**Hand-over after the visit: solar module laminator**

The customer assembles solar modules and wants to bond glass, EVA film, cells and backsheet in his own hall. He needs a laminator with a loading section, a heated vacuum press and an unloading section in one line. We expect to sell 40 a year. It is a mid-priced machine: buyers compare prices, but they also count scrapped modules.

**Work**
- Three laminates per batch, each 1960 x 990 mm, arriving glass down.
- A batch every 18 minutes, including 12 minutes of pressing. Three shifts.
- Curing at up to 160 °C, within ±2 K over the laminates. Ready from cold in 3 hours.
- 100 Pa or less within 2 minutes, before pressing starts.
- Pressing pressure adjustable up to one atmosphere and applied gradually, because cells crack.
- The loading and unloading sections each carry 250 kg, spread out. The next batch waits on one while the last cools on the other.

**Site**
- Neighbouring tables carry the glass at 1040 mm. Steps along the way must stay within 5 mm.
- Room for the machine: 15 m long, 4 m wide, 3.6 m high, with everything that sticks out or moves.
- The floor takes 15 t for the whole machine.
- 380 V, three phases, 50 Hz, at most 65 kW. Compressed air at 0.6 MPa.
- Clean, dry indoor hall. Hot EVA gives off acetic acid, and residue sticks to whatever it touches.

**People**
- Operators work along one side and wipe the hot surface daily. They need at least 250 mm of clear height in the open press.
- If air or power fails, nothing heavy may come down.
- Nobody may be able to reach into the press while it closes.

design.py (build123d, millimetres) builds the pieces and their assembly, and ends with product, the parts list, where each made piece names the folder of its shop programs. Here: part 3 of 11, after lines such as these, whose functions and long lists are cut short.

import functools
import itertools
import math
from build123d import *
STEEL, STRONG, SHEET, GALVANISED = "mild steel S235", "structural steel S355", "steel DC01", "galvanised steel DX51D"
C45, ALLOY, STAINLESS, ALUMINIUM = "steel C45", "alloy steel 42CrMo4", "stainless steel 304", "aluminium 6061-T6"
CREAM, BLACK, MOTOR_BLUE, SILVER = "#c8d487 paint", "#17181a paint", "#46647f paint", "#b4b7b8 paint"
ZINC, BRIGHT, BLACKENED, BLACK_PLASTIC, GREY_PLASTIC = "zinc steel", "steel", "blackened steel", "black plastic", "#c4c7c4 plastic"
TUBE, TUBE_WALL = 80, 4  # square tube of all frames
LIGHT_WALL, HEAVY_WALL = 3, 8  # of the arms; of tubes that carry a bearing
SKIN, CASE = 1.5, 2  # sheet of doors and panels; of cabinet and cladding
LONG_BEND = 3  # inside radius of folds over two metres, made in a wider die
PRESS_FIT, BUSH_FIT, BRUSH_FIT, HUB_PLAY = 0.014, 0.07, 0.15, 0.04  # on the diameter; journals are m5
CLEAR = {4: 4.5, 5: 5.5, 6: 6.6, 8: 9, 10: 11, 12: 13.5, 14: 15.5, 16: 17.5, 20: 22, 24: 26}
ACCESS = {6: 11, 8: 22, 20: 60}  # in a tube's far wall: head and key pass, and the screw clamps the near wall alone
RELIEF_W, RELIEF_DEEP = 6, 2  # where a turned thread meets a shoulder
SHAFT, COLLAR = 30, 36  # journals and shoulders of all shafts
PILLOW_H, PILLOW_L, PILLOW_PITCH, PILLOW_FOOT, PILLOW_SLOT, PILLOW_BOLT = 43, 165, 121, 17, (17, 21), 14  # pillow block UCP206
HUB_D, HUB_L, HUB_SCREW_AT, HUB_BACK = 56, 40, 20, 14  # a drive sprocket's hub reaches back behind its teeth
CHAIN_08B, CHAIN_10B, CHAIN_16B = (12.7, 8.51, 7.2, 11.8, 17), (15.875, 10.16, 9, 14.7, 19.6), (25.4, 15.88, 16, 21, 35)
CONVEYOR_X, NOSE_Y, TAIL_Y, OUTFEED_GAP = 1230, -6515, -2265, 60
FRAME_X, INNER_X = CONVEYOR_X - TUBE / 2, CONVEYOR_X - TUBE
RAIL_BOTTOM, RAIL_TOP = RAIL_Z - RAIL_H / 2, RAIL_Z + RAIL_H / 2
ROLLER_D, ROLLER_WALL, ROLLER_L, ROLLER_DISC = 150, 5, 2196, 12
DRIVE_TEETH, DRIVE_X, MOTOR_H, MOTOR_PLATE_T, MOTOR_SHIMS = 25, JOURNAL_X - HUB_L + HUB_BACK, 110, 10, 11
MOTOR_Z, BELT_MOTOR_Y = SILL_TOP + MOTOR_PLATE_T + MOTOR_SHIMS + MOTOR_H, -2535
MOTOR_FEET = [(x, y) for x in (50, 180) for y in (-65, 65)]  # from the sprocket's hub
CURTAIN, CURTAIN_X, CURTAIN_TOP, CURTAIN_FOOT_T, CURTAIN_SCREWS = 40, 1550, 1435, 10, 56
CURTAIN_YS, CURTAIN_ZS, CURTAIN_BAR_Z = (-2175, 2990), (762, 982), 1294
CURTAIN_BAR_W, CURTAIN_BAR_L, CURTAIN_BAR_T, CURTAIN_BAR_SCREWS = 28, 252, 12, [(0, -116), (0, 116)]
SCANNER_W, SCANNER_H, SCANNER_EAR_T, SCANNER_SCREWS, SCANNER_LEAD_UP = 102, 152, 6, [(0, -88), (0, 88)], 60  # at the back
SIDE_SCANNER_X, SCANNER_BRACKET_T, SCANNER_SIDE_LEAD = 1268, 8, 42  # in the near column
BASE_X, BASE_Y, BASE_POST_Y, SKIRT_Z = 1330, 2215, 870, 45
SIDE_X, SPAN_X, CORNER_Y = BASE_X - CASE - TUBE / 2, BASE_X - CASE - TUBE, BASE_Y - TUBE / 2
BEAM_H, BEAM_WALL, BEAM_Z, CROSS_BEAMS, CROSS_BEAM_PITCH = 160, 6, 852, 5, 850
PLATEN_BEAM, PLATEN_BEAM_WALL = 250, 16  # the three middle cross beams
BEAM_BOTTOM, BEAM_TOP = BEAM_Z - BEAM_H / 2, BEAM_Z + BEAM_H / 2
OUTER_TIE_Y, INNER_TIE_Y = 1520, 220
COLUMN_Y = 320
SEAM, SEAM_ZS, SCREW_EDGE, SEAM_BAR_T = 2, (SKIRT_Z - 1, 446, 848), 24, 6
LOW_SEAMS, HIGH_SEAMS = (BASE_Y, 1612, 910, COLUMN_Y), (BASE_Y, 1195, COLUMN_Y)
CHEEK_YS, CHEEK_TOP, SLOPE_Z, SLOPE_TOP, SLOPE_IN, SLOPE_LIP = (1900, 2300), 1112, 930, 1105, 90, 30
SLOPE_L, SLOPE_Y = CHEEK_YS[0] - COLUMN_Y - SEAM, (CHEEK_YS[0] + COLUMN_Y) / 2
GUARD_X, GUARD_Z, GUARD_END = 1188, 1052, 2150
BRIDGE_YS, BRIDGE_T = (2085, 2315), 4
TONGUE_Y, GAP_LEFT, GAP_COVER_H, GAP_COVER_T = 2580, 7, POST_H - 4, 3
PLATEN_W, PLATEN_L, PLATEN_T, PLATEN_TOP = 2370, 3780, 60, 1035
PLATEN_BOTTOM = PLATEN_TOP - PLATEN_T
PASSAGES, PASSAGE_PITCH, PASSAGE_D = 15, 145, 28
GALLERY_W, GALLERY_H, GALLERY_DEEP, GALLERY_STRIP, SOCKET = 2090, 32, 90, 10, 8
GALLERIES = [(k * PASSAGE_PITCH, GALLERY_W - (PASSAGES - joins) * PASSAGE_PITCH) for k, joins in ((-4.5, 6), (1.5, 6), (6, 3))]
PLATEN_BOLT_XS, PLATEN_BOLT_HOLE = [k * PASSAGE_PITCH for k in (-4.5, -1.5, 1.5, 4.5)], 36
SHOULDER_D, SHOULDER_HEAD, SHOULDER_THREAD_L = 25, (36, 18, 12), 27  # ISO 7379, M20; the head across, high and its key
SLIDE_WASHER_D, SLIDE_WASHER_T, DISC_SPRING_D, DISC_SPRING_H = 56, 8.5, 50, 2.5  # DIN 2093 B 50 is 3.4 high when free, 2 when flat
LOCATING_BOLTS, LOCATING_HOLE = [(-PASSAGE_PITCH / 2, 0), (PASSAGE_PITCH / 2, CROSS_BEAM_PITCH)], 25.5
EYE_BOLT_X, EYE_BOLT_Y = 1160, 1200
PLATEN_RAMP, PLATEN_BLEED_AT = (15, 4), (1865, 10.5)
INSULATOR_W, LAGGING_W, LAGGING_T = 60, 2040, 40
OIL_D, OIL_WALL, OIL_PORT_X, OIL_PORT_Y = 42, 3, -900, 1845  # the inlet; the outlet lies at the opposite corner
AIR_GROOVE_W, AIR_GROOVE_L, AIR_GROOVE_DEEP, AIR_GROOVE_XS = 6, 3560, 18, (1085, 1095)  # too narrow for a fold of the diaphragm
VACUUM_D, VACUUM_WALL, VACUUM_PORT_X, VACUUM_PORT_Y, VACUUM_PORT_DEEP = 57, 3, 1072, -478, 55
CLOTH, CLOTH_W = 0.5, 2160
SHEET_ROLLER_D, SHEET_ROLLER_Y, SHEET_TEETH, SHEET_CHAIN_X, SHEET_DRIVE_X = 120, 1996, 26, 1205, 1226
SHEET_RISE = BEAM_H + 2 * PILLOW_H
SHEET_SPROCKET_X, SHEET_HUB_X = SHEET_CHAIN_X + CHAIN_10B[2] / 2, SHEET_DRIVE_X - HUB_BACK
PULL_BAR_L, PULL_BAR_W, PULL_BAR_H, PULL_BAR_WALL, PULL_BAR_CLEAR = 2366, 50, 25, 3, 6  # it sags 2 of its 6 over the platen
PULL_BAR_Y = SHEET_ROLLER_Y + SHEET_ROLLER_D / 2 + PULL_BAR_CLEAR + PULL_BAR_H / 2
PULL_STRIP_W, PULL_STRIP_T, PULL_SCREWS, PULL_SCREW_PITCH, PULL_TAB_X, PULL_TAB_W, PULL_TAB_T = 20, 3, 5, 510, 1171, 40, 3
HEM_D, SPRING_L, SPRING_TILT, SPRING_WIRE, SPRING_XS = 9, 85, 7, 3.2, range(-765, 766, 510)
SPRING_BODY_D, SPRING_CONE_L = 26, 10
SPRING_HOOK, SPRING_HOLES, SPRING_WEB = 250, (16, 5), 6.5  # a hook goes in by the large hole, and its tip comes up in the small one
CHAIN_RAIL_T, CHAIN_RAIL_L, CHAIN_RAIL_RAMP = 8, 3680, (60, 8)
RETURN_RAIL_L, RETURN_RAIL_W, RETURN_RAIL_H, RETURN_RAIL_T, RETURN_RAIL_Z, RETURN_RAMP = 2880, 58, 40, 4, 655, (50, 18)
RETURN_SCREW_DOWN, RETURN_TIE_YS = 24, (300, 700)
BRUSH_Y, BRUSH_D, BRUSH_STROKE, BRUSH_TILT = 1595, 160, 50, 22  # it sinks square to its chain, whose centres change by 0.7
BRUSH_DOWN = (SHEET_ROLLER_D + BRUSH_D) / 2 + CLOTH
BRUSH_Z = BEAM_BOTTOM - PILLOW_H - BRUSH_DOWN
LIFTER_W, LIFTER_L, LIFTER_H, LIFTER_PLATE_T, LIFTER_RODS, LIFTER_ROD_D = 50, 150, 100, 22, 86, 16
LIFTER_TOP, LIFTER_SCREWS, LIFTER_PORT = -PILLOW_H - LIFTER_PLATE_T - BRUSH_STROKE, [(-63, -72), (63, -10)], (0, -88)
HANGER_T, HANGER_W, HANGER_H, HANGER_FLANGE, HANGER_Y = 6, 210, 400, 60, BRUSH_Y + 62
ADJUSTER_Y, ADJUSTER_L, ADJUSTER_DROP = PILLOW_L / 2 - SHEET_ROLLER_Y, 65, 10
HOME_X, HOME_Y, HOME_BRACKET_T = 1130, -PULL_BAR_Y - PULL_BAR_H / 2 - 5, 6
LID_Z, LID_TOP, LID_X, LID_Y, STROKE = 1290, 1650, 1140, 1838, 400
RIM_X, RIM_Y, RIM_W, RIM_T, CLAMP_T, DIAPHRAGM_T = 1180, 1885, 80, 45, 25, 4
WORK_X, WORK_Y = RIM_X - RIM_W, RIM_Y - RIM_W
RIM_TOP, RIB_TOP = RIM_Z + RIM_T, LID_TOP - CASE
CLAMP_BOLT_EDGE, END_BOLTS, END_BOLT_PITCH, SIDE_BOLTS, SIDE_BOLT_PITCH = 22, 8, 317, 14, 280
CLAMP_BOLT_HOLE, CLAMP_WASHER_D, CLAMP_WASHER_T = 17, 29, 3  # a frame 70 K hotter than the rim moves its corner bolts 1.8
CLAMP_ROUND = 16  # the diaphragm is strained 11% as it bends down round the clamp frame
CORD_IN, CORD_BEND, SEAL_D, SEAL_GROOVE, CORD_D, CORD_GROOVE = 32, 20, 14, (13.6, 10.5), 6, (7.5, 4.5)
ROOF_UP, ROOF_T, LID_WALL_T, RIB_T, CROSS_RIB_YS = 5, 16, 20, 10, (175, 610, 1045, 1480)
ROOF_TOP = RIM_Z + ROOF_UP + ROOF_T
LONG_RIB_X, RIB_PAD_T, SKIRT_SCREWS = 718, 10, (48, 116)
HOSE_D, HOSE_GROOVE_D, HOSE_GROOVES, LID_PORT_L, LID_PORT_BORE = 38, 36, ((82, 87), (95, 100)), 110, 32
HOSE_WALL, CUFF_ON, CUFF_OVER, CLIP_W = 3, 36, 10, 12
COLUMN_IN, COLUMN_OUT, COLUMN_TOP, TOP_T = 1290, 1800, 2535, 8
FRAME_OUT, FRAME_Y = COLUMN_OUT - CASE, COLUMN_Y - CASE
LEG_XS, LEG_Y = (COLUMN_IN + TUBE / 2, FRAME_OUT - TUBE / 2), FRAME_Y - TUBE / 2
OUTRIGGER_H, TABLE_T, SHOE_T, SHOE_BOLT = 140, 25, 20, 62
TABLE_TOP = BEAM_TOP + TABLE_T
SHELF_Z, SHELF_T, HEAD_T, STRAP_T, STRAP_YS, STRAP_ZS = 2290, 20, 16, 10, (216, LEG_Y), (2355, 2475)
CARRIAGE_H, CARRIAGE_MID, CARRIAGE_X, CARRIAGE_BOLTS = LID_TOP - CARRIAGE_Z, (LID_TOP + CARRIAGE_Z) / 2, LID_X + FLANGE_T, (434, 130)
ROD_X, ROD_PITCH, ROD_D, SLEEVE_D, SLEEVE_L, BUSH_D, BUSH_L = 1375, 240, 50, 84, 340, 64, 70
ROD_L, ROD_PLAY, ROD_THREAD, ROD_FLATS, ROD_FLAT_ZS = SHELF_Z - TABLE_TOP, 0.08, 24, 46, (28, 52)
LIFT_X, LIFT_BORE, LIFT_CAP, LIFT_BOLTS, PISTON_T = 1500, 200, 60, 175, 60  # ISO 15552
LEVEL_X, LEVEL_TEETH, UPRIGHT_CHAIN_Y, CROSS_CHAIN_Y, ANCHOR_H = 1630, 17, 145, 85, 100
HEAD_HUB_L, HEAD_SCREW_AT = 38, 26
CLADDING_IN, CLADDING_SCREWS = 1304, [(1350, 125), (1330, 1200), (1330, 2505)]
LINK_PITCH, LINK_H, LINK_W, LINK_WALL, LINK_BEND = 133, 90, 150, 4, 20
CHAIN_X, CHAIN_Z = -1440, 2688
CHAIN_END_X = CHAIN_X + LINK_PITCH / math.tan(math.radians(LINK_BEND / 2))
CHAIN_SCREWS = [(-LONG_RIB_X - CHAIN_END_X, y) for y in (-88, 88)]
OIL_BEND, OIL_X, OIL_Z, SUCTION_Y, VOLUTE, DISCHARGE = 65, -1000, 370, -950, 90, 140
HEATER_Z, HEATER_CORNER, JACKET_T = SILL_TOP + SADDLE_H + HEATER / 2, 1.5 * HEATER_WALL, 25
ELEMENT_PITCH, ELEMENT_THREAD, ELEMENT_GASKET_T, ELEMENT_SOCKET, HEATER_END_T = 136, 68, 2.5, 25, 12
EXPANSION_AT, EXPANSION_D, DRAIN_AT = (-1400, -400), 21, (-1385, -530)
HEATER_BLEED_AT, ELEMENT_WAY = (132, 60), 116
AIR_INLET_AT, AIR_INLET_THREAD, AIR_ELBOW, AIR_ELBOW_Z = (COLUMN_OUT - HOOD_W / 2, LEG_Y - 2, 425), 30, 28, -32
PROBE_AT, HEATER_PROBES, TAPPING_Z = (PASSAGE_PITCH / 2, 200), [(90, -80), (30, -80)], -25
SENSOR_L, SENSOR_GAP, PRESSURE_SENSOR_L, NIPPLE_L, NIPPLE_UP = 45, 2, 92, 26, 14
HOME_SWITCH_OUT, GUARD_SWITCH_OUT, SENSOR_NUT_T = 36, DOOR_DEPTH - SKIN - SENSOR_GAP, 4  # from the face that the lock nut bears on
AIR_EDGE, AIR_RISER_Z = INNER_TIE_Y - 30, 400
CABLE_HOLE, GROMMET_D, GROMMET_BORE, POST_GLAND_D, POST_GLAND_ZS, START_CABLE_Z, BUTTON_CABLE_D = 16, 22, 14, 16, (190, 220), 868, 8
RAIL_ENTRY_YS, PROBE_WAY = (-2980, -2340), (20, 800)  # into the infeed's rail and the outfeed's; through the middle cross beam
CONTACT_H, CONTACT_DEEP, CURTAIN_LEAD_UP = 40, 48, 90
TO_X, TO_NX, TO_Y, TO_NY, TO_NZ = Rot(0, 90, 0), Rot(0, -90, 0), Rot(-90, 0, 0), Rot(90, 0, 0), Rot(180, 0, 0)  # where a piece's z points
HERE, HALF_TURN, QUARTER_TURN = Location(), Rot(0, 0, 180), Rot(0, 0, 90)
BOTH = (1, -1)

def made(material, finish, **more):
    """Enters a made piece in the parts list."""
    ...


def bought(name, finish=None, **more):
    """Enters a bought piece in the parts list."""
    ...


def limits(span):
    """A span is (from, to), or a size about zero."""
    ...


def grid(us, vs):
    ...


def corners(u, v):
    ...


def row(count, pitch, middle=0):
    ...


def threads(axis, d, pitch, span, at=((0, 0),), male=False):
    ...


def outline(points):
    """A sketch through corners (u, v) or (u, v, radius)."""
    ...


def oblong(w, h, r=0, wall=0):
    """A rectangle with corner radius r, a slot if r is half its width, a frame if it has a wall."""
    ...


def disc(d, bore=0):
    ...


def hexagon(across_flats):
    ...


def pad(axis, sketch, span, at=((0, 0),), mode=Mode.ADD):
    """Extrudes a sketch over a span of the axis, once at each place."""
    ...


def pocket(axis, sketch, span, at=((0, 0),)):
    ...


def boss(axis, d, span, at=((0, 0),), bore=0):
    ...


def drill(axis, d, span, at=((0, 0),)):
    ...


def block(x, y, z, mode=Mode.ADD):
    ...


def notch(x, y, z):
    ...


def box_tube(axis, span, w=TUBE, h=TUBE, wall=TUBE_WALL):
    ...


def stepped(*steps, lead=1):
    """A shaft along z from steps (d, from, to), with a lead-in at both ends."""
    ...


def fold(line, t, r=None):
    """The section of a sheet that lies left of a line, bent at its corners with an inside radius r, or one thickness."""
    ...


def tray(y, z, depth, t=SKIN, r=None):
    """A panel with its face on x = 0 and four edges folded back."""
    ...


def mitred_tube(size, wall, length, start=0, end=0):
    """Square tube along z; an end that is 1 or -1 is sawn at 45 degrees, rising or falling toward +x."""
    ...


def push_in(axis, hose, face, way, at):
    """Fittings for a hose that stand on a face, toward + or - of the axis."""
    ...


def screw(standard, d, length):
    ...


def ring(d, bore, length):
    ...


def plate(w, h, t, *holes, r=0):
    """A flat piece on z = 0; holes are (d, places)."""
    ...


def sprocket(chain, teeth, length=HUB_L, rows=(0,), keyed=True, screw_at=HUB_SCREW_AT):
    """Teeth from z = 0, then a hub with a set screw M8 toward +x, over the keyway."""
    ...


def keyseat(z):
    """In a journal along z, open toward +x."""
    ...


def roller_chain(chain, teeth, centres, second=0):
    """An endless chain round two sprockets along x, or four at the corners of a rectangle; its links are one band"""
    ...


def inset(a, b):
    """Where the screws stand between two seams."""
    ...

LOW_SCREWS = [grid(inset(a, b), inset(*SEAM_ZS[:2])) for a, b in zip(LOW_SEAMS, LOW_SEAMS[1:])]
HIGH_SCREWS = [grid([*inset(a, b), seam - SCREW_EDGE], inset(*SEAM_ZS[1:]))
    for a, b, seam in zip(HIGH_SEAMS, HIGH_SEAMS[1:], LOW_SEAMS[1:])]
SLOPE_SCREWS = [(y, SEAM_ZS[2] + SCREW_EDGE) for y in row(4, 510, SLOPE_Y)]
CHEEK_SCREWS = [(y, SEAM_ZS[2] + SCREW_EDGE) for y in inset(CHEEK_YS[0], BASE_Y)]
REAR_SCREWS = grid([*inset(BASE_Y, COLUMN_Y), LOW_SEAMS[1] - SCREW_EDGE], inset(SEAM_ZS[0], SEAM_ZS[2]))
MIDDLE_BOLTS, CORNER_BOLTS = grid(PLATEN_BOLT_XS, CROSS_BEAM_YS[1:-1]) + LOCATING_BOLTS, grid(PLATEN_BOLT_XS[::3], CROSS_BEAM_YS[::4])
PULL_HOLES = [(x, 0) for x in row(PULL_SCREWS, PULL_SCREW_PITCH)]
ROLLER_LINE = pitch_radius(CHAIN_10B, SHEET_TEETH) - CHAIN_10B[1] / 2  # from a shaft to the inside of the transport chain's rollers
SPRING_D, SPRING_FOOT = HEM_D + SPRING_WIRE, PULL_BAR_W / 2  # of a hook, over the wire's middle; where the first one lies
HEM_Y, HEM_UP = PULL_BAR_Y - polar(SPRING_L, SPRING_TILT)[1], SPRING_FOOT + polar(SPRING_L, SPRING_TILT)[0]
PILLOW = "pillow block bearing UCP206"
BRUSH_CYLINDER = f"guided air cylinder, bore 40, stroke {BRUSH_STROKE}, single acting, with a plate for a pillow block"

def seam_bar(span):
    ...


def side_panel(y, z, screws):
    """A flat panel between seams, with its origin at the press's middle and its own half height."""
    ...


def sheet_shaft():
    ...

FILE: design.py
def cross_beam(w, h, wall, bolt_xs):
    """The wide holes let the hot platen grow: its outer bolts move 3.5 at 180 C, and 2 are left for the welding."""
    box_tube("X", 2 * SPAN_X, w, h, wall)
    drill("Z", PLATEN_BOLT_HOLE, (0, h), [(x, 0) for x in bolt_xs])
    drill("Z", ACCESS[20], (-h, 0), [(x, 0) for x in bolt_xs])


@made(STEEL, CREAM)
def make_cross_beam():
    with BuildPart() as p:
        cross_beam(TUBE, BEAM_H, BEAM_WALL, PLATEN_BOLT_XS[::3])
    return p.part


@made(STRONG, CREAM)
def make_platen_beam():
    with BuildPart() as p:
        cross_beam(PLATEN_BEAM, PLATEN_BEAM, PLATEN_BEAM_WALL, PLATEN_BOLT_XS)
        fixed, sliding = ((x, 0) for x, _ in LOCATING_BOLTS)
        drill("Z", LOCATING_HOLE, (0, PLATEN_BEAM), [fixed])
        pocket("Z", oblong(LOCATING_HOLE, PLATEN_BOLT_HOLE, LOCATING_HOLE), (0, PLATEN_BEAM), [sliding])
        drill("Z", ACCESS[20], (-PLATEN_BEAM, 0), [fixed, sliding])
        drill("Y", CABLE_HOLE, (0, PLATEN_BEAM), [(PROBE_AT[0], PROBE_WAY[1] - BEAM_TOP + PLATEN_BEAM / 2)])
    return p.part


@made(STEEL, CREAM)
def make_outer_seam_bar():
    return seam_bar((BASE_POST_Y + TUBE / 2, CORNER_Y - TUBE / 2))


@made(STEEL, CREAM)
def make_heater_seam_bar():
    # Arches over the way by which the upper heating elements are drawn out; it is fitted upside down
    with BuildPart() as p:
        wall, at = (TUBE / 2 - SEAM_BAR_T, TUBE / 2), [(OIL_PORT_Y, SEAM_ZS[1] - HEATER_Z - ELEMENT_PITCH / 2)]
        add(make_outer_seam_bar())
        pad("X", oblong(ELEMENT_PITCH + ELEMENT_WAY + TUBE, TUBE, 20), wall, [(OIL_PORT_Y, -TUBE / 2)])
        pocket("X", oblong(ELEMENT_PITCH + ELEMENT_WAY, ELEMENT_WAY, 30), wall, at)
    return p.part


@made(STEEL, CREAM)
def make_inner_seam_bar():
    with BuildPart() as p:
        add(seam_bar((TUBE / 2, BASE_POST_Y - TUBE / 2)))
        drill("X", GROMMET_D, (0, TUBE), [(AIR_EDGE, AIR_INLET_AT[2] - SEAM_ZS[1])])  # for the air hose
    return p.part


@made(STEEL, BRIGHT)
def make_chain_rail():
    # The transport chain's rollers run up a ramp onto its edge
    with BuildPart() as p:
        end, high, (ramp, drop) = CHAIN_RAIL_L / 2, PILLOW_H + math.floor(10 * ROLLER_LINE) / 10, CHAIN_RAIL_RAMP
        half = [(end, 0), (end, high - drop), (end - ramp, high)]
        pad("X", outline([*half, *((-y, z) for y, z in half[::-1])]), CHAIN_RAIL_T)
    return p.part


@made(STEEL, BRIGHT)
def make_return_rail():
    # The transport chain slides back on it, and keeps the pull bar 45 above the vacuum valves
    with BuildPart() as p:
        end, (ramp, drop), t = RETURN_RAIL_L / 2, RETURN_RAMP, RETURN_RAIL_T
        pad("Y", fold([(0, -RETURN_RAIL_H), (0, 0), (-RETURN_RAIL_W, 0)], t), RETURN_RAIL_L - 20)
        pad("X", fold([(end + ramp, -drop), (end, 0), (-end, 0), (-end - ramp, -drop)], t), (-RETURN_RAIL_W, -3 * t))
        drill("X", CLEAR[8], (-t, 0), [(s * y, -RETURN_SCREW_DOWN) for y in (BASE_POST_Y, *RETURN_TIE_YS) for s in BOTH])
    return p.part


@bought("ISO4762 M8x12", ZINC)
def make_return_rail_screw():
    return screw("ISO4762", 8, 12)


@made(STEEL, CREAM)
def make_brush_hanger():
    # Its flange is welded under a base beam; its web carries a brush cylinder
    seat = Pos(0, BRUSH_Y - HANGER_Y, BRUSH_Z - BEAM_BOTTOM) * Rot(BRUSH_TILT, 0, 0) * Pos(0, 0, LIFTER_TOP)
    holes = [(seat * Pos(0, *at)).position for at in LIFTER_SCREWS]
    with BuildPart() as p:
        pad("Y", fold([(HANGER_T, -HANGER_H), (HANGER_T, 0), (HANGER_T - HANGER_FLANGE, 0)], HANGER_T, 1.5 * HANGER_T), HANGER_W)
        drill("X", CLEAR[8], (0, HANGER_T), [(s * at.Y, at.Z) for at in holes for s in BOTH])
    return p.part


@bought(BRUSH_CYLINDER, "aluminium", grams=1700, threads=threads("X", 8, 1.25, limits(LIFTER_W), LIFTER_SCREWS))
def make_brush_cylinder():
    # Holds the brush up to the sheet; vented, it lets it down 46, and a pull bar passes 16 over it
    with BuildPart() as p:
        pad("Z", oblong(LIFTER_W, LIFTER_L, 3), (-LIFTER_H, 0))
        push_in("Y", 6, -LIFTER_L / 2, -1, [LIFTER_PORT])
        drill("Z", 40, (-BRUSH_STROKE - 30, -15))
        drill("Z", LIFTER_ROD_D + 0.1, (-15, 0))
        drill("Z", LIFTER_ROD_D + 0.1, (-LIFTER_H, 0), [(0, y) for y in limits(LIFTER_RODS)])
        drill("X", 8, LIFTER_W, LIFTER_SCREWS)
    return p.part


@bought(BRUSH_CYLINDER, BRIGHT, grams=1900,
    threads=threads("Z", PILLOW_BOLT, 2, (BRUSH_STROKE + LIFTER_PLATE_T, BRUSH_STROKE), [(0, y) for y in limits(PILLOW_PITCH)]))
def make_brush_slide():
    with BuildPart() as p:
        span = (BRUSH_STROKE, BRUSH_STROKE + LIFTER_PLATE_T)
        pad("Z", oblong(LIFTER_W - 4, PILLOW_L, 3), span)
        boss("Z", LIFTER_ROD_D, (BRUSH_STROKE - LIFTER_H, BRUSH_STROKE), [(0, y) for y in limits(LIFTER_RODS)])
        boss("Z", LIFTER_ROD_D, (-15, BRUSH_STROKE))
        boss("Z", 39.8, (-29, -15))
        drill("Z", PILLOW_BOLT, span, [(0, y) for y in limits(PILLOW_PITCH)])
    return p.part


@made(STEEL, CREAM)
def make_sheet_motor_plate():
    with BuildPart() as p:
        block((0, 240), (OUTER_TIE_Y - SHEET_ROLLER_Y, CORNER_Y - SHEET_ROLLER_Y), (0, MOTOR_PLATE_T))
        drill("Z", 10, (0, MOTOR_PLATE_T), MOTOR_FEET)
    return p.part


@made(STEEL, "#eef2d6 paint")
def make_transfer_plate():
    # Bridges the gap between belt and sheet; a tongue beside the belt guards its drive sprocket
    x, edge, (start, end) = INNER_X - 10, ROLLER_L / 2 + 2, BRIDGE_YS
    with BuildPart() as p:
        pad("Z", outline([(*c, 10) for c in ((-x, start), (x, start), (x, TONGUE_Y), (edge, TONGUE_Y), (edge, end), (-x, end))]),
            (0, BRIDGE_T))
    return p.part


@bought("rigid mica insulating board for press platens, 500 C, 400 MPa, ground to 43 and cut to size", "#a39a80 plastic",
    material="mica sheet", grams=12200)
def make_insulating_bar():
    # Carries the hot platen on a cross beam, with 0.2 MPa
    xs = [*PLATEN_BOLT_XS, *(x for x, _ in LOCATING_BOLTS)]
    return plate(PLATEN_W - 70, INSULATOR_W, PLATEN_BOTTOM - BEAM_TOP, (PLATEN_BOLT_HOLE, [(x, 0) for x in xs]))


@bought("rigid mineral wool slab 40, foil faced, for 250 C", "aluminium", material="ceramic fibre board", grams=9500)
def make_platen_lagging():
    # Lies on the cross beams, between the insulating bars and clear of the ports
    return plate(LAGGING_W, CROSS_BEAM_PITCH - INSULATOR_W, LAGGING_T, (40, [(PROBE_AT[0], PROBE_AT[1] - CROSS_BEAM_PITCH / 2)]))


@made(STRONG, "#55524c steel")
def make_platen():
    # Oil runs to and fro through gun-drilled passages at 1.5 m/s, and cools 2.3 K at 12 kW; air leaves by grooves along each side
    with BuildPart() as p:
        block(PLATEN_W, PLATEN_L, PLATEN_T)
        drill("Y", PASSAGE_D, PLATEN_L, [(x, 0) for x in row(PASSAGES, PASSAGE_PITCH)])
        under = -PLATEN_T / 2
        for s in BOTH:
            end, (ramp, drop) = s * PLATEN_L / 2, PLATEN_RAMP
            pocket("Y", oblong(GALLERY_W, GALLERY_H, GALLERY_H), (end, end - s * GALLERY_STRIP))
            for x, wide in GALLERIES:
                pocket("Y", oblong(wide, GALLERY_H, GALLERY_H), (end, end - s * GALLERY_DEEP), [(s * x, 0)])
            drill("Z", OIL_D - 2 * OIL_WALL, (under, 0), [(-s * OIL_PORT_X, s * OIL_PORT_Y)])
            drill("Z", OIL_D + 0.4, (under, under + SOCKET), [(-s * OIL_PORT_X, s * OIL_PORT_Y)])
            pocket("Z", oblong(AIR_GROOVE_W, AIR_GROOVE_L, AIR_GROOVE_W), (-under - AIR_GROOVE_DEEP, -under),
                [(s * x, 0) for x in AIR_GROOVE_XS])
            drill("Z", VACUUM_D - 2 * VACUUM_WALL, (under, under + VACUUM_PORT_DEEP), [(s * VACUUM_PORT_X, VACUUM_PORT_Y)])
            drill("Z", VACUUM_D + 0.4, (under, under + SOCKET), [(s * VACUUM_PORT_X, VACUUM_PORT_Y)])

            pocket("X", outline([(end, -under), (end, -under - drop), (end - s * ramp, -under)]), PLATEN_W)
        drill("Z", 20, (under, under + 48), MIDDLE_BOLTS + CORNER_BOLTS)
        drill("Z", LOCATING_HOLE, (under, under + PLATEN_BEAM_WALL - BEAM_WALL), CORNER_BOLTS)

        drill("Z", 24, (-under - 45, -under), corners(2 * EYE_BOLT_X, 2 * EYE_BOLT_Y))  # M24 for eye bolts DIN 580, outside the seal
        drill("X", 10.5, (GALLERY_W / 2 - GALLERY_H / 2, PLATEN_W / 2), [PLATEN_BLEED_AT])
        drill("X", 12, (PLATEN_W / 2 - 16, PLATEN_W / 2), [PLATEN_BLEED_AT])
        drill("Z", 6.5, (under, under + 48), [PROBE_AT])
        drill("Z", 12, (under, under + 16), [PROBE_AT])
    return p.part


@made(STRONG, BRIGHT)
def make_gallery_strip():
    return plate(GALLERY_W - 0.4, GALLERY_H - 0.4, GALLERY_STRIP, r=GALLERY_H)


@bought("shoulder screw ISO 7379 25 x 70, M20, with a captive disc spring DIN 2093 B 50 and a graphited slide washer", BLACKENED,
    material="alloy steel 42CrMo4", threads=threads("Z", 20, 2.5, (0, -SHOULDER_THREAD_L), male=True))
def make_platen_bolt():
    # Its shoulder is tightened on the platen, z = 0. The spring alone presses the washer on the beam's wall, with 4.3 kN,
    # so that it slides as the platen grows; under vacuum the spring goes flat
    (across, high, key), seat = SHOULDER_HEAD, PLATEN_BOTTOM - BEAM_TOP + PLATEN_BEAM_WALL
    spring = seat + SLIDE_WASHER_T
    head = spring + DISC_SPRING_H
    with BuildPart() as p:
        stepped((20, -SHOULDER_THREAD_L, 0), (SHOULDER_D, 0, seat), (SLIDE_WASHER_D, seat, spring), (DISC_SPRING_D, spring, head),
            (across, head, head + high))
        pocket("Z", hexagon(key), (head + high / 2, head + high))
    return p.part


@made(STEEL, SILVER)
def make_sheet_roller_tube():
    with BuildPart() as p:
        boss("Z", SHEET_ROLLER_D, ROLLER_L, bore=SHEET_ROLLER_D - 2 * ROLLER_WALL)
    return p.part


@made(STEEL, SILVER)
def make_sheet_roller_disc():
    return ring(SHEET_ROLLER_D - 2 * ROLLER_WALL - 0.2, COLLAR + 0.2, ROLLER_DISC)


@made(STRONG, BRIGHT)
def make_sheet_drive_shaft():
    with BuildPart() as p:
        sheet_shaft()
        for s in BOTH:
            keyseat(s * (SHEET_SPROCKET_X - HUB_L / 2))
            keyseat(s * (SHEET_HUB_X + HUB_L / 2))
    return p.part


@made(STRONG, BRIGHT)
def make_sheet_idler_shaft():
    with BuildPart() as p:
        sheet_shaft()
    return p.part


@made(C45, BLACKENED)
def make_sheet_drive_sprocket():
    return sprocket(CHAIN_10B, SHEET_TEETH)


@made(C45, BLACKENED)
def make_sheet_idler_sprocket():
    return sprocket(CHAIN_10B, SHEET_TEETH, keyed=False)


@bought(PILLOW, "#2f4f6a paint", material="cast iron", grams=1000)
def make_pillow_housing():
    with BuildPart() as p:
        pad("Z", oblong(48, PILLOW_L, 8), (-PILLOW_H, PILLOW_FOOT - PILLOW_H))
        boss("X", 82, 32)
        block(32, 86, (-PILLOW_H, -8))
        boss("Z", 7, (0, 50))
        drill("X", 45.1, 48)
        pocket("Z", oblong(*PILLOW_SLOT, PILLOW_BOLT), (-PILLOW_H, 0), [(0, y) for y in limits(PILLOW_PITCH)])
    return p.part


@bought(PILLOW, BRIGHT, material="bearing steel 100Cr6", grams=300)
def make_pillow_insert():
    with BuildPart() as p:
        boss("X", 45, 38, bore=SHAFT)
    return p.part


@bought("flange bolt DIN 6921 M14 x 35", ZINC, material=C45, threads=threads("Z", PILLOW_BOLT, 2, (0, -35), male=True))
def make_pillow_screw():
    return screw("DIN6921", PILLOW_BOLT, 35)


@made(STEEL, CREAM)
def make_adjuster_lug():
    # Its screw pushes a lower pillow block along its slots to tension the transport chain
    return plate(60, 2 * ADJUSTER_DROP, 15, (8, [(0, 0)]))


@bought("ISO4017 M8x65")
def make_adjuster_screw():
    return screw("ISO4017", 8, ADJUSTER_L)


@made(STEEL, CREAM)
def make_home_switch_bracket():
    with BuildPart() as p:
        arm = SPAN_X - HOME_X
        pad("Z", outline([(-16, 16, 8), (-16, -64, 8), (arm, -64), (arm, -32), (16, -32, 8), (16, 16, 8)]), (0, HOME_BRACKET_T))
        drill("Z", 12, (0, HOME_BRACKET_T))
    return p.part


def barrel_switch(nut_from):
    """An inductive switch M12 with its lock nut; it looks toward +z."""
    with BuildPart() as p:
        stepped((12, -SENSOR_L, 0), lead=0.5)
        pad("Z", hexagon(17), (nut_from, nut_from + SENSOR_NUT_T))
    return p.part


@bought("inductive switch M12 x 1, range 8, 24 V, with lock nut", "chrome", grams=30, threads=threads("Z", 12, 1, (-SENSOR_L, 0), male=True))
def make_home_switch():
    # Stops the transport when a pull bar stands before it
    return barrel_switch(-HOME_SWITCH_OUT - SENSOR_NUT_T)

@bought("roller chain 10B-1, 560 links, with two attachment links", BLACKENED, material=C45, grams=8400)
def make_transport_chain():
    # The rollers of each long run are one bar
    with BuildPart() as p:
        add(roller_chain(CHAIN_10B, SHEET_TEETH, 2 * SHEET_ROLLER_Y, SHEET_RISE))
        seat, rollers = PULL_BAR_Y - PULL_BAR_H / 2 + PULL_BAR_WALL, SHEET_RISE / 2 + ROLLER_LINE
        for s in BOTH:
            block(2 * SHEET_ROLLER_Y - 80, (s * rollers, s * (rollers + CHAIN_10B[1])), CHAIN_10B[4])
            block((s * seat, s * (seat + PULL_TAB_T)), PULL_TAB_W, (6, SHEET_CHAIN_X - PULL_TAB_X + 10))
        drill("X", CLEAR[6], 2 * seat + 20, [(0, SHEET_CHAIN_X - PULL_TAB_X)])
    return p.part


@bought("PTFE glass cloth 0.5, cut 2160 x 4320, its tail hemmed round a steel rod 8", "#3b342c plastic", material="PTFE", flexible=True)
def make_transport_sheet():
    # One pull bar draws its head; springs to the other pull with 690 N, so that it sags 50 on its way back, 28 over the valves
    with BuildPart() as p:
        sides = []
        for t in (0, CLOTH):
            r, face, top = SHEET_ROLLER_D / 2 + t, PULL_BAR_W / 2 + t, SHEET_RISE / 2
            y = SHEET_ROLLER_Y + r
            sides.append([(PULL_BAR_Y + PULL_STRIP_W / 2, face), (y + PULL_BAR_CLEAR, face), (y, top - 3), (y, top + r, r),
                (-y, top + r, r), (-y, top - 3), (-HEM_Y - t, HEM_UP)])
        pad("X", outline(sides[0] + sides[1][::-1]), CLOTH_W)
        pocket("Y", oblong(6, 2 * HEM_D), (-BASE_Y, 0), [(x, HEM_UP) for x in SPRING_XS])
        boss("X", HEM_D, CLOTH_W, [(-HEM_Y, HEM_UP)])
        drill("Z", CLEAR[6], (0, PULL_BAR_W), [(x, PULL_BAR_Y) for x, _ in PULL_HOLES])
    return p.part


@bought("extension spring 3.2 x 26 with coned ends, 72 long inside its hooks when free, 63 N and 5 N/mm", "stainless steel",
    material=STAINLESS, grams=80)
def make_sheet_spring():
    # Stretched to 94, it pulls with 173 N, and it gives 24 more as its pull bar rounds a roller; its coils are one tube
    with BuildPart() as p:
        r = SPRING_D / 2
        neck, body = (SPRING_D + SPRING_WIRE) / 2, SPRING_BODY_D / 2
        side = [(neck, r), (body, r + SPRING_CONE_L), (body, SPRING_L - r - SPRING_CONE_L), (neck, SPRING_L - r)]
        revolve(outline(side + [(x - SPRING_WIRE, y) for x, y in side[::-1]]).faces(), Axis.Y)
        with Locations(HERE, Pos(0, SPRING_L, 0) * TO_NX * TO_NZ):
            Torus(r, SPRING_WIRE / 2, major_angle=SPRING_HOOK, rotation=(0, 0, 90 - SPRING_HOOK), align=None)
        block(SPRING_WIRE, (r, r + SPRING_WIRE), SPRING_D)
        block(SPRING_D, (SPRING_L - r - SPRING_WIRE, SPRING_L - r), SPRING_WIRE)
    return p.part


@made(STAINLESS, "stainless steel")
def make_pull_bar():
    # It travels toward +y; the chains' tabs reach into its ends
    with BuildPart() as p:
        tabs = [(s * PULL_TAB_X, 0) for s in BOTH]
        box_tube("X", PULL_BAR_L, PULL_BAR_W, PULL_BAR_H, PULL_BAR_WALL)
        drill("Z", 6, (-PULL_BAR_H, 0), tabs)
        drill("Z", ACCESS[6], (0, PULL_BAR_H), tabs)
        drill("Y", 6, (-PULL_BAR_W, 0), PULL_HOLES)
        for s, d in zip(BOTH, SPRING_HOLES):
            drill("Y", d, (0, PULL_BAR_W), [(x + s * (SPRING_WEB + d) / 2, 0) for x in SPRING_XS])
    return p.part


@made(STAINLESS, "stainless steel")
def make_pull_strip():
    return plate(CLOTH_W, PULL_STRIP_W, PULL_STRIP_T, (CLEAR[6], PULL_HOLES), r=3)


@bought("ISO7380 M6x8")
def make_pull_bar_screw():
    return screw("ISO7380", 6, 8)


@bought("roller chain 08B-1, 98 links", BLACKENED, material=C45, grams=860)
def make_sheet_drive_chain():
    return roller_chain(CHAIN_08B, DRIVE_TEETH, BEAM_BOTTOM - PILLOW_H - MOTOR_Z)


@made(STRONG, BRIGHT)
def make_brush_shaft():
    with BuildPart() as p:
        sheet_shaft()
        keyseat(SHEET_HUB_X + HUB_L / 2)
    return p.part


@bought(f"spiral roller brush {BRUSH_D} x {CLOTH_W}, bore {COLLAR}, nylon", "#d8cfa8 plastic", material="PA6", grams=7000)
def make_brush_roll():
    with BuildPart() as p:
        boss("Z", BRUSH_D, CLOTH_W, bore=COLLAR - BRUSH_FIT)
    return p.part


@bought("roller chain 08B-1, 92 links", BLACKENED, material=C45, grams=800)
def make_brush_chain():
    return roller_chain(CHAIN_08B, DRIVE_TEETH, math.hypot(SHEET_ROLLER_Y - BRUSH_Y, BRUSH_DOWN))


@made(GALVANISED, ZINC)
def make_brush_tray():
    # Catches what the brush sweeps off
    with BuildPart() as p:
        tray(BASE_Y - OUTER_TIE_Y + TUBE / 2, 2080, 30, r=LONG_BEND)
    return p.part


@made(SHEET, CREAM)
def make_outer_low_panel():
    return side_panel(LOW_SEAMS[:2], SEAM_ZS[:2], LOW_SCREWS[0])


@made(SHEET, CREAM)
def make_middle_low_panel():
    return side_panel(LOW_SEAMS[1:3], SEAM_ZS[:2], LOW_SCREWS[1])


@made(SHEET, CREAM)
def make_inner_low_panel():
    return side_panel(LOW_SEAMS[2:], SEAM_ZS[:2], LOW_SCREWS[2])


@made(SHEET, CREAM)
def make_outer_high_panel():
    return side_panel(HIGH_SEAMS[:2], SEAM_ZS[1:], HIGH_SCREWS[0])


@made(SHEET, CREAM)
def make_curtain_panel():
    with BuildPart() as p:
        add(make_outer_high_panel())
        z = sum(SEAM_ZS[1:]) / 2 - CURTAIN_ZS[0]
        drill("X", CLEAR[6], (-CASE, 0), [(y, z) for y in row(2, CURTAIN_SCREWS, CORNER_Y)])
        drill("X", 30, (-CASE, 0), [(CORNER_Y, z)])
    return p.part


@made(SHEET, CREAM)
def make_inner_high_panel():
    return side_panel(HIGH_SEAMS[1:], SEAM_ZS[1:], HIGH_SCREWS[1])


@made(SHEET, CREAM)
def make_rear_panel():
    # The slot passes the expansion line or the cables, the window a scanner
    with BuildPart() as p:
        add(side_panel((COLUMN_Y, BASE_Y), SEAM_ZS[::2], REAR_SCREWS))
        pocket("X", oblong(2 * (-EXPANSION_AT[1] - COLUMN_Y) + 30, 30, 15), (-CASE, 0), [(COLUMN_Y, OIL_Z - SEAM_ZS[1])])
        pocket("X", oblong(SCANNER_W + 6, SCANNER_H + 54, 6), (-CASE, 0), [(BASE_POST_Y, 0)])
    return p.part


@made(SHEET, CREAM)
def make_slope_cover():
    with BuildPart() as p:
        top = SLOPE_TOP - SLOPE_Z
        pad("Y", fold([(0, SEAM_ZS[2] + SEAM / 2 - SLOPE_Z), (0, 0), (-SLOPE_IN, top), (-SLOPE_IN - SLOPE_LIP, top)], CASE), SLOPE_L)
        drill("X", CLEAR[5], (-CASE, 0), [(y - SLOPE_Y, z - SLOPE_Z) for y, z in SLOPE_SCREWS])
    return p.part


@made(SHEET, BLACK)
def make_chain_guard():
    # Spot welded under the sloping cover's lip
    with BuildPart() as p:
        drop, half = SLOPE_TOP - CASE - GUARD_Z, (GUARD_END - COLUMN_Y) / 2
        pad("Y", fold([(46, 0), (0, 0), (0, -drop)], CASE), 2 * (half - drop))
        pad("X", outline([(-half, -drop), (half, -drop), (half, -2 * CASE, drop - 6), (-half, -2 * CASE, drop - 6)]), (0, CASE))
    return p.part


@made(SHEET, CREAM)
def make_right_cheek():
    # Boxes in a roller's bearing; the origin is its top corner beside the sloping cover
    with BuildPart() as p:
        length, bottom = CHEEK_YS[1] - CHEEK_YS[0], SEAM_ZS[2] + SEAM / 2 - CHEEK_TOP
        pad("Z", fold([(-SLOPE_IN, 0), (0, 0), (0, length), (-SLOPE_IN, length)], CASE), (bottom, -2 * CASE))
        pad("Y", fold([(0, bottom), (0, 0), (-SLOPE_IN, 0)], CASE), (2 * CASE, length - 2 * CASE))
        notch((-SLOPE_IN, 0), (0, 2 * CASE), (bottom, BEAM_TOP + 2 - CHEEK_TOP))
        notch((-SLOPE_IN, 0), (BASE_Y - CHEEK_YS[0], length), (bottom, RAIL_BOTTOM + 8 - CHEEK_TOP))
        drill("X", CLEAR[5], (-CASE, 0), [(y - CHEEK_YS[0], z - CHEEK_TOP) for y, z in CHEEK_SCREWS])
    return p.part


@made(SHEET, CREAM)
def make_left_cheek():
    with BuildPart() as p:
        mirror(make_right_cheek(), Plane.XZ)
    return p.part


@bought("ISO7380 M5x10")
def make_cover_screw():
    return screw("ISO7380", 5, 10)


@made(STEEL, BLACK)
def make_curtain_foot():
    return plate(76, 66, CURTAIN_FOOT_T, (CLEAR[6], [(u, 0) for u in limits(CURTAIN_SCREWS)]), (CABLE_HOLE, [(0, 0)]), r=3)


@bought("ISO4762 M6x20")
def make_curtain_foot_screw():
    return screw("ISO4762", 6, 20)


@made(STEEL, BLACK)
def make_short_curtain_arm():
    with BuildPart() as p:
        mitred_tube(CURTAIN, LIGHT_WALL, CURTAIN_X - BASE_X - CURTAIN_FOOT_T, end=1)
    return p.part


@made(STEEL, BLACK)
def make_long_curtain_arm():
    with BuildPart() as p:
        mitred_tube(CURTAIN, LIGHT_WALL, CURTAIN_X - CONVEYOR_X - CURTAIN_FOOT_T, end=1)
    return p.part


def curtain_post(z, side):
    with BuildPart() as p:
        mitred_tube(CURTAIN, LIGHT_WALL, CURTAIN_TOP - z, start=-1)
        drill("Y", 4, CURTAIN, [(0, CURTAIN_BAR_Z + v - z) for _, v in CURTAIN_BAR_SCREWS])
        drill("Y", CABLE_HOLE, (0, side * CURTAIN), [(0, CURTAIN_BAR_Z + CURTAIN_LEAD_UP - z)])
    return p.part


@made(STEEL, BLACK)
def make_long_curtain_post():
    return curtain_post(CURTAIN_ZS[0], 1)


@made(STEEL, BLACK)
def make_short_curtain_post():
    return curtain_post(CURTAIN_ZS[1], -1)


@made(STEEL, BLACK)
def make_curtain_post_cap():
    return plate(CURTAIN, CURTAIN, 3, r=4.5)


def curtain_bar():
    return plate(CURTAIN_BAR_W, CURTAIN_BAR_L, CURTAIN_BAR_T, (CLEAR[4], CURTAIN_BAR_SCREWS), r=5)


@bought("slim safety light curtain 252 x 28 x 12, range 4 m, 24 V, receiver", BLACK_PLASTIC, grams=180)
def make_curtain_receiver():
    return curtain_bar()


@bought("slim safety light curtain 252 x 28 x 12, range 4 m, 24 V, sender", GREY_PLASTIC, grams=180)
def make_curtain_sender():
    return curtain_bar()


@bought("ISO7380 M4x16")
def make_light_curtain_screw():
    return screw("ISO7380", 4, 16)


@bought("safety laser scanner, 270 degrees, range 3 m, 24 V 4 W", "#e5c11c plastic", grams=1200)
def make_safety_scanner():
    # One on each side of the far column stops lid and drives while anyone is behind the press; y is up
    with BuildPart() as p:
        pad("Z", oblong(60, SCANNER_H + 48, 6), (0, SCANNER_EAR_T))
        pad("Y", oblong(SCANNER_W, SCANNER_W, 10), (-20, SCANNER_H / 2), [(0, SCANNER_W / 2)])
        boss("Y", SCANNER_W - 18, (-SCANNER_H / 2, 0), [(0, SCANNER_W / 2 + 4)])
        drill("Z", CLEAR[6], (0, SCANNER_EAR_T), SCANNER_SCREWS)
    return p.part


@made(STEEL, CREAM)
def make_scanner_bracket():
    # Hangs a scanner under the near column's shelf. Its upright field, 40 outside the lid, reaches down to covers and rails,
    return plate(60, SCANNER_H + 48, SCANNER_BRACKET_T, (6, SCANNER_SCREWS), r=6)


@bought("ISO4762 M6x12", ZINC)
def make_scanner_screw():
    return screw("ISO4762", 6, 12)


# ---------------------------------------------------------------- Lid, columns and lift

CLAMP_BOLTS = [*grid(row(END_BOLTS, END_BOLT_PITCH), limits(2 * (RIM_Y - CLAMP_BOLT_EDGE))),
    *grid(limits(2 * (RIM_X - CLAMP_BOLT_EDGE)), row(SIDE_BOLTS, SIDE_BOLT_PITCH))]
LID_COVER_SCREWS = grid(limits(2 * LID_X - LID_WALL_T), inset(0, LID_Y))
SKIRT_HOLES = grid(limits(SKIRT_SCREWS[0]), row(3, SKIRT_SCREWS[1]))
LID_WALL_H, LID_WALL_Z = RIB_TOP - RIM_TOP, (RIB_TOP + RIM_TOP) / 2
ROD_PLACES = [(ROD_X - LIFT_X, y) for y in limits(ROD_PITCH)]  # from the lift cylinder's axis
ROD_ENDS = ((-TABLE_T, 0), (ROD_L + SHELF_T + 28, ROD_L + SHELF_T - RELIEF_W))  # tip and shoulder of each thread
ROD_THREADS = [thread for span in ROD_ENDS for thread in threads("Z", ROD_THREAD, 3, span, male=True)]
LEVEL_HUB = UPRIGHT_CHAIN_Y - CROSS_CHAIN_Y + CHAIN_16B[2]
LEVEL_FACE = UPRIGHT_CHAIN_Y + CHAIN_16B[2] / 2
FOOT_SPROCKET = (CHAIN_16B, LEVEL_TEETH, LEVEL_HUB + 3, (0, UPRIGHT_CHAIN_Y - CROSS_CHAIN_Y))
HEAD_SPROCKET = (CHAIN_16B, LEVEL_TEETH, HEAD_HUB_L)
FOOT_KEYS = limits(2 * LEVEL_FACE - LEVEL_HUB)
LIFT_CYLINDER = ("air cylinder ISO 15552, bore 200, stroke 400, long rod, with a spring-applied rod lock of 30 kN, "
    "a pilot check valve and exhaust throttles on its ports")
HOOK_CYLINDER = "compact air cylinder, bore 32, stroke 20, with fork and a reed switch for the hook swung clear"
ENERGY_CHAIN = f"enclosed energy chain {LINK_H} x {LINK_W}, pitch {LINK_PITCH}"
BEACON, STACK_LIGHT = "warning beacon 116, 24 V 5 W", "stack light 70, three tiers, 24 V 6 W"


def frame_bar(side, t, groove, hole, rounded=0):
    """A side or end bar of the lid's rim or clamp frame, with its share of the seal's groove underneath.
    Bars whose inner top edge is rounded meet in mitres."""
    x, y = (RIM_X - RIM_W / 2, 0) if side else (0, RIM_Y - RIM_W / 2)
    w, h = (RIM_W, 2 * RIM_Y) if side else (2 * (RIM_X if rounded else WORK_X), RIM_W)
    wide, deep = groove
    with BuildPart() as p:
        block(w, h, (0, t))
        if rounded:
            fillet(p.edges().group_by(Axis.Z)[-1].sort_by(Axis.X if side else Axis.Y)[0], rounded)
            edge, end = RIM_W / 2, max(w, h) / 2
            mitres = [(edge, -end), (edge, end), (-edge, end - RIM_W), (-edge, RIM_W - end)]
            pad("Z", outline([c if side else c[::-1] for c in mitres]), (0, t), mode=Mode.INTERSECT)
        pocket("Z", oblong(2 * (WORK_X + CORD_IN) + wide, 2 * (WORK_Y + CORD_IN) + wide, CORD_BEND + wide / 2, wide), (0, deep), [(-x, -y)])
        drill("Z", hole, (0, t), [(u - x, v - y) for u, v in CLAMP_BOLTS if abs(u - x) < w / 2 and abs(v - y) < h / 2])
    return p.part


def seal_cord(d, bore=0):
    line = oblong(2 * (WORK_X + CORD_IN), 2 * (WORK_Y + CORD_IN), CORD_BEND).wire()
    with BuildPart() as p:
        sweep([Plane(line @ 0, x_dir=(0, 0, 1), z_dir=line % 0).location * f for f in disc(d, bore).faces()], line)
    return p.part


def lid_cover():
    block(2 * LID_X, (SEAM / 2, LID_Y), (0, CASE))
    drill("Z", CLEAR[5], (0, CASE), LID_COVER_SCREWS)


def column_floor(inner, t):
    """Table or shelf about the lift cylinder's axis, with ways for the upright chains, and for riser and cables."""
    x0, x1 = inner - LIFT_X, FRAME_OUT - LIFT_X
    pad("Z", outline([(x0, -FRAME_Y), (x1, -FRAME_Y, 6), (x1, FRAME_Y, 6), (x0, FRAME_Y)]), (0, t))
    pocket("Z", oblong(176, 50, 10), (0, t), [(LEVEL_X - LIFT_X, s * UPRIGHT_CHAIN_Y) for s in BOTH])
    pocket("Z", oblong(44, 2 * TUBE, 22), (0, t), [(-CHAIN_X - LIFT_X, s * FRAME_Y) for s in BOTH])


def column_top():
    block((COLUMN_IN - LIFT_X, COLUMN_OUT - LIFT_X), 2 * COLUMN_Y, (-TOP_T, 0))
    notch((COLUMN_IN - LIFT_X, COLUMN_IN + HEAD_T + 1 - LIFT_X), 2 * LEG_Y - TUBE, (-TOP_T, 0))
    drill("Z", 36, (-TOP_T, 0), [(COLUMN_IN + HEAD_T - LIFT_X, 0)])


def cladding():
    """Three sides of a column, with the origin on the floor under its outer face."""
    inner = CLADDING_IN - COLUMN_OUT
    pad("Z", fold([(inner, -COLUMN_Y), (0, -COLUMN_Y), (0, COLUMN_Y), (inner, COLUMN_Y)], CASE, LONG_BEND),
        (SKIRT_Z - 5, COLUMN_TOP - TOP_T))
    notch((inner, BASE_X + 1 - COLUMN_OUT), 2 * COLUMN_Y, (0, TABLE_TOP + 30))
    drill("Y", CLEAR[5], 2 * COLUMN_Y, [(x - COLUMN_OUT, z) for x, z in CLADDING_SCREWS])


def level_shaft(hub):
    shoulder, end = LEVEL_FACE - hub, LEG_Y + 22
    stepped((SHAFT + PRESS_FIT, -end, -shoulder), (COLLAR, -shoulder, shoulder), (SHAFT + PRESS_FIT, shoulder, end))


def chain_link(length, socket=True, head=True):
    """A closed link along z: its socket, at the origin, takes the head of the link before."""
    r, inner, trim = LINK_H / 2, LINK_W - 2 * LINK_WALL, 12
    body = (trim if socket else 0, length - trim if head else length)
    pad("Z", oblong(LINK_H, LINK_W, 0, LINK_WALL), body)
    block((r - LINK_WALL, r), inner - 0.4, (4 if socket else 0, length - 4))
    if head:
        for s in BOTH:
            drill("Y", LINK_H + 0.6, (s * inner / 2, s * LINK_W / 2), [(0, length)])
        boss("Y", LINK_H - 2 * LINK_WALL - 0.6, inner - 0.4, [(0, length)])
        block(40, inner, (length - r - 12, length - r - 1))
        block(40, inner - 0.4, (length - r - 1, length))
        boss("Y", 16, LINK_W, [(0, length)])
        notch(LINK_H - 18, inner - 2 * LINK_WALL, (0, length + r))
    if socket:
        for s in BOTH:
            boss("Y", LINK_H - 0.4, (s * inner / 2, s * LINK_W / 2), bore=16.2)


@made(STEEL, CREAM)
def make_rim_side_bar():
    return frame_bar(True, RIM_T, CORD_GROOVE, CLAMP_BOLT_HOLE)


@made(STEEL, CREAM)
def make_rim_end_bar():
    return frame_bar(False, RIM_T, CORD_GROOVE, CLAMP_BOLT_HOLE)


@made(STEEL, CREAM)
def make_lid_roof():
    return plate(2 * WORK_X, 2 * WORK_Y, ROOF_T, (HOSE_D + 0.4, [(CHAIN_END_X + 15, -LEG_Y)]))


@made(STEEL, CREAM)
def make_lid_port():
    # Takes the upper chamber's hose
    with BuildPart() as p:
        stepped((HOSE_D, 0, LID_PORT_L))
        drill("Z", LID_PORT_BORE, (0, LID_PORT_L))
        for span in HOSE_GROOVES:
            pocket("Z", disc(HOSE_D, HOSE_GROOVE_D), span)
    return p.part


@bought("hose cuff 38 with its worm-drive clip DIN 3017, 32 to 50", "black rubber", grams=45)
def make_hose_cuff():
    # z = 0 is the mouth of the pipe
    with BuildPart() as p:
        d = HOSE_D + 2 * HOSE_WALL
        boss("Z", d, (-CUFF_ON, CUFF_OVER), bore=HOSE_D)
        boss("Z", d + 1.6, tuple(row(2, CLIP_W, -CUFF_ON / 2)), bore=d)
        pad("X", oblong(8, CLIP_W + 2, 2), 18, [(d / 2 + 3, -CUFF_ON / 2)])
        pad("X", hexagon(7), (9, 15), [(d / 2 + 3, -CUFF_ON / 2)])
    return p.part


@made(STEEL, CREAM)
def make_lid_wall():
    with BuildPart() as p:
        block((-LID_WALL_T, 0), 2 * (LID_Y - CASE), LID_WALL_H)
        drill("X", 20, (-LID_WALL_T, 0), [(y, CARRIAGE_MID - LID_WALL_Z + z) for y, z in corners(*CARRIAGE_BOLTS)])
        drill("Z", 5, (LID_WALL_H / 2 - 14, LID_WALL_H / 2), [(-LID_WALL_T / 2, s * y) for y in inset(0, LID_Y) for s in BOTH])
    return p.part


@made(STEEL, CREAM)
def make_cross_rib():
    # Slotted into the long ribs; the holes take slings
    with BuildPart() as p:
        high, step, end = RIB_TOP - ROOF_TOP, RIM_TOP - ROOF_TOP, LID_X - LID_WALL_T
        pad("Y", outline([(-WORK_X, 0), (WORK_X, 0), (WORK_X, step), (end, step), (end, high), (-end, high), (-end, step),
            (-WORK_X, step)]), RIB_T)
        pocket("Z", oblong(RIB_T + 0.2, RIB_T), (high / 2, high), [(s * LONG_RIB_X, 0) for s in BOTH])
        drill("Y", 120, RIB_T, [(x, high / 2) for x in row(5, 460)])
    return p.part


@made(STEEL, CREAM)
def make_long_rib():
    with BuildPart() as p:
        high, step, end = RIB_TOP - ROOF_TOP, RIM_TOP - ROOF_TOP, LID_Y - CASE - RIB_PAD_T
        pad("X", outline([(-WORK_Y, 0), (WORK_Y, 0), (WORK_Y, step), (end, step), (end, high), (-end, high), (-end, step),
            (-WORK_Y, step)]), RIB_T)
        pocket("Z", oblong(RIB_T, RIB_T + 0.2), (0, high / 2), [(0, s * y) for y in CROSS_RIB_YS for s in BOTH])
        drill("Z", 5, (high - 14, high), [(0, y - LEG_Y) for _, y in CHAIN_SCREWS])
    return p.part


@made(STEEL, CREAM)
def make_rib_pad():
    return plate(TUBE, LID_WALL_H, RIB_PAD_T, (6, SKIRT_HOLES))


@made(SHEET, CREAM)
def make_lid_skirt():
    return plate(2 * LID_X, LID_WALL_H, CASE, (CLEAR[6], [(s * LONG_RIB_X + u, v) for u, v in SKIRT_HOLES for s in BOTH]))


@bought("ISO7380 M6x12", ZINC)
def make_skirt_screw():
    return screw("ISO7380", 6, 12)


@made(SHEET, CREAM)
def make_lid_cover():
    with BuildPart() as p:
        lid_cover()
    return p.part


@made(SHEET, CREAM)
def make_lid_hose_cover():
    with BuildPart() as p:
        lid_cover()
        pocket("Z", oblong(LINK_H - 8, LINK_W - 8, 5), (0, CASE), [(-CHAIN_END_X, LEG_Y)])
        drill("Z", CLEAR[5], (0, CASE), [(LONG_RIB_X, LEG_Y + y) for _, y in CHAIN_SCREWS])
    return p.part


@bought("ISO7380 M5x10", ZINC)
def make_lid_cover_screw():
    return screw("ISO7380", 5, 10)


@bought("silicone cord 6, joined to a ring", "#b5442e rubber", material="silicone")
def make_diaphragm_cord():
    return seal_cord(CORD_D)


@made("silicone", "#3a3c3b rubber")
def make_diaphragm():
    return plate(2 * RIM_X, 2 * RIM_Y, DIAPHRAGM_T, (CLAMP_BOLT_HOLE, CLAMP_BOLTS))


@made(STEEL, BRIGHT)
def make_clamp_side_bar():
    return frame_bar(True, CLAMP_T, SEAL_GROOVE, 12, CLAMP_ROUND)
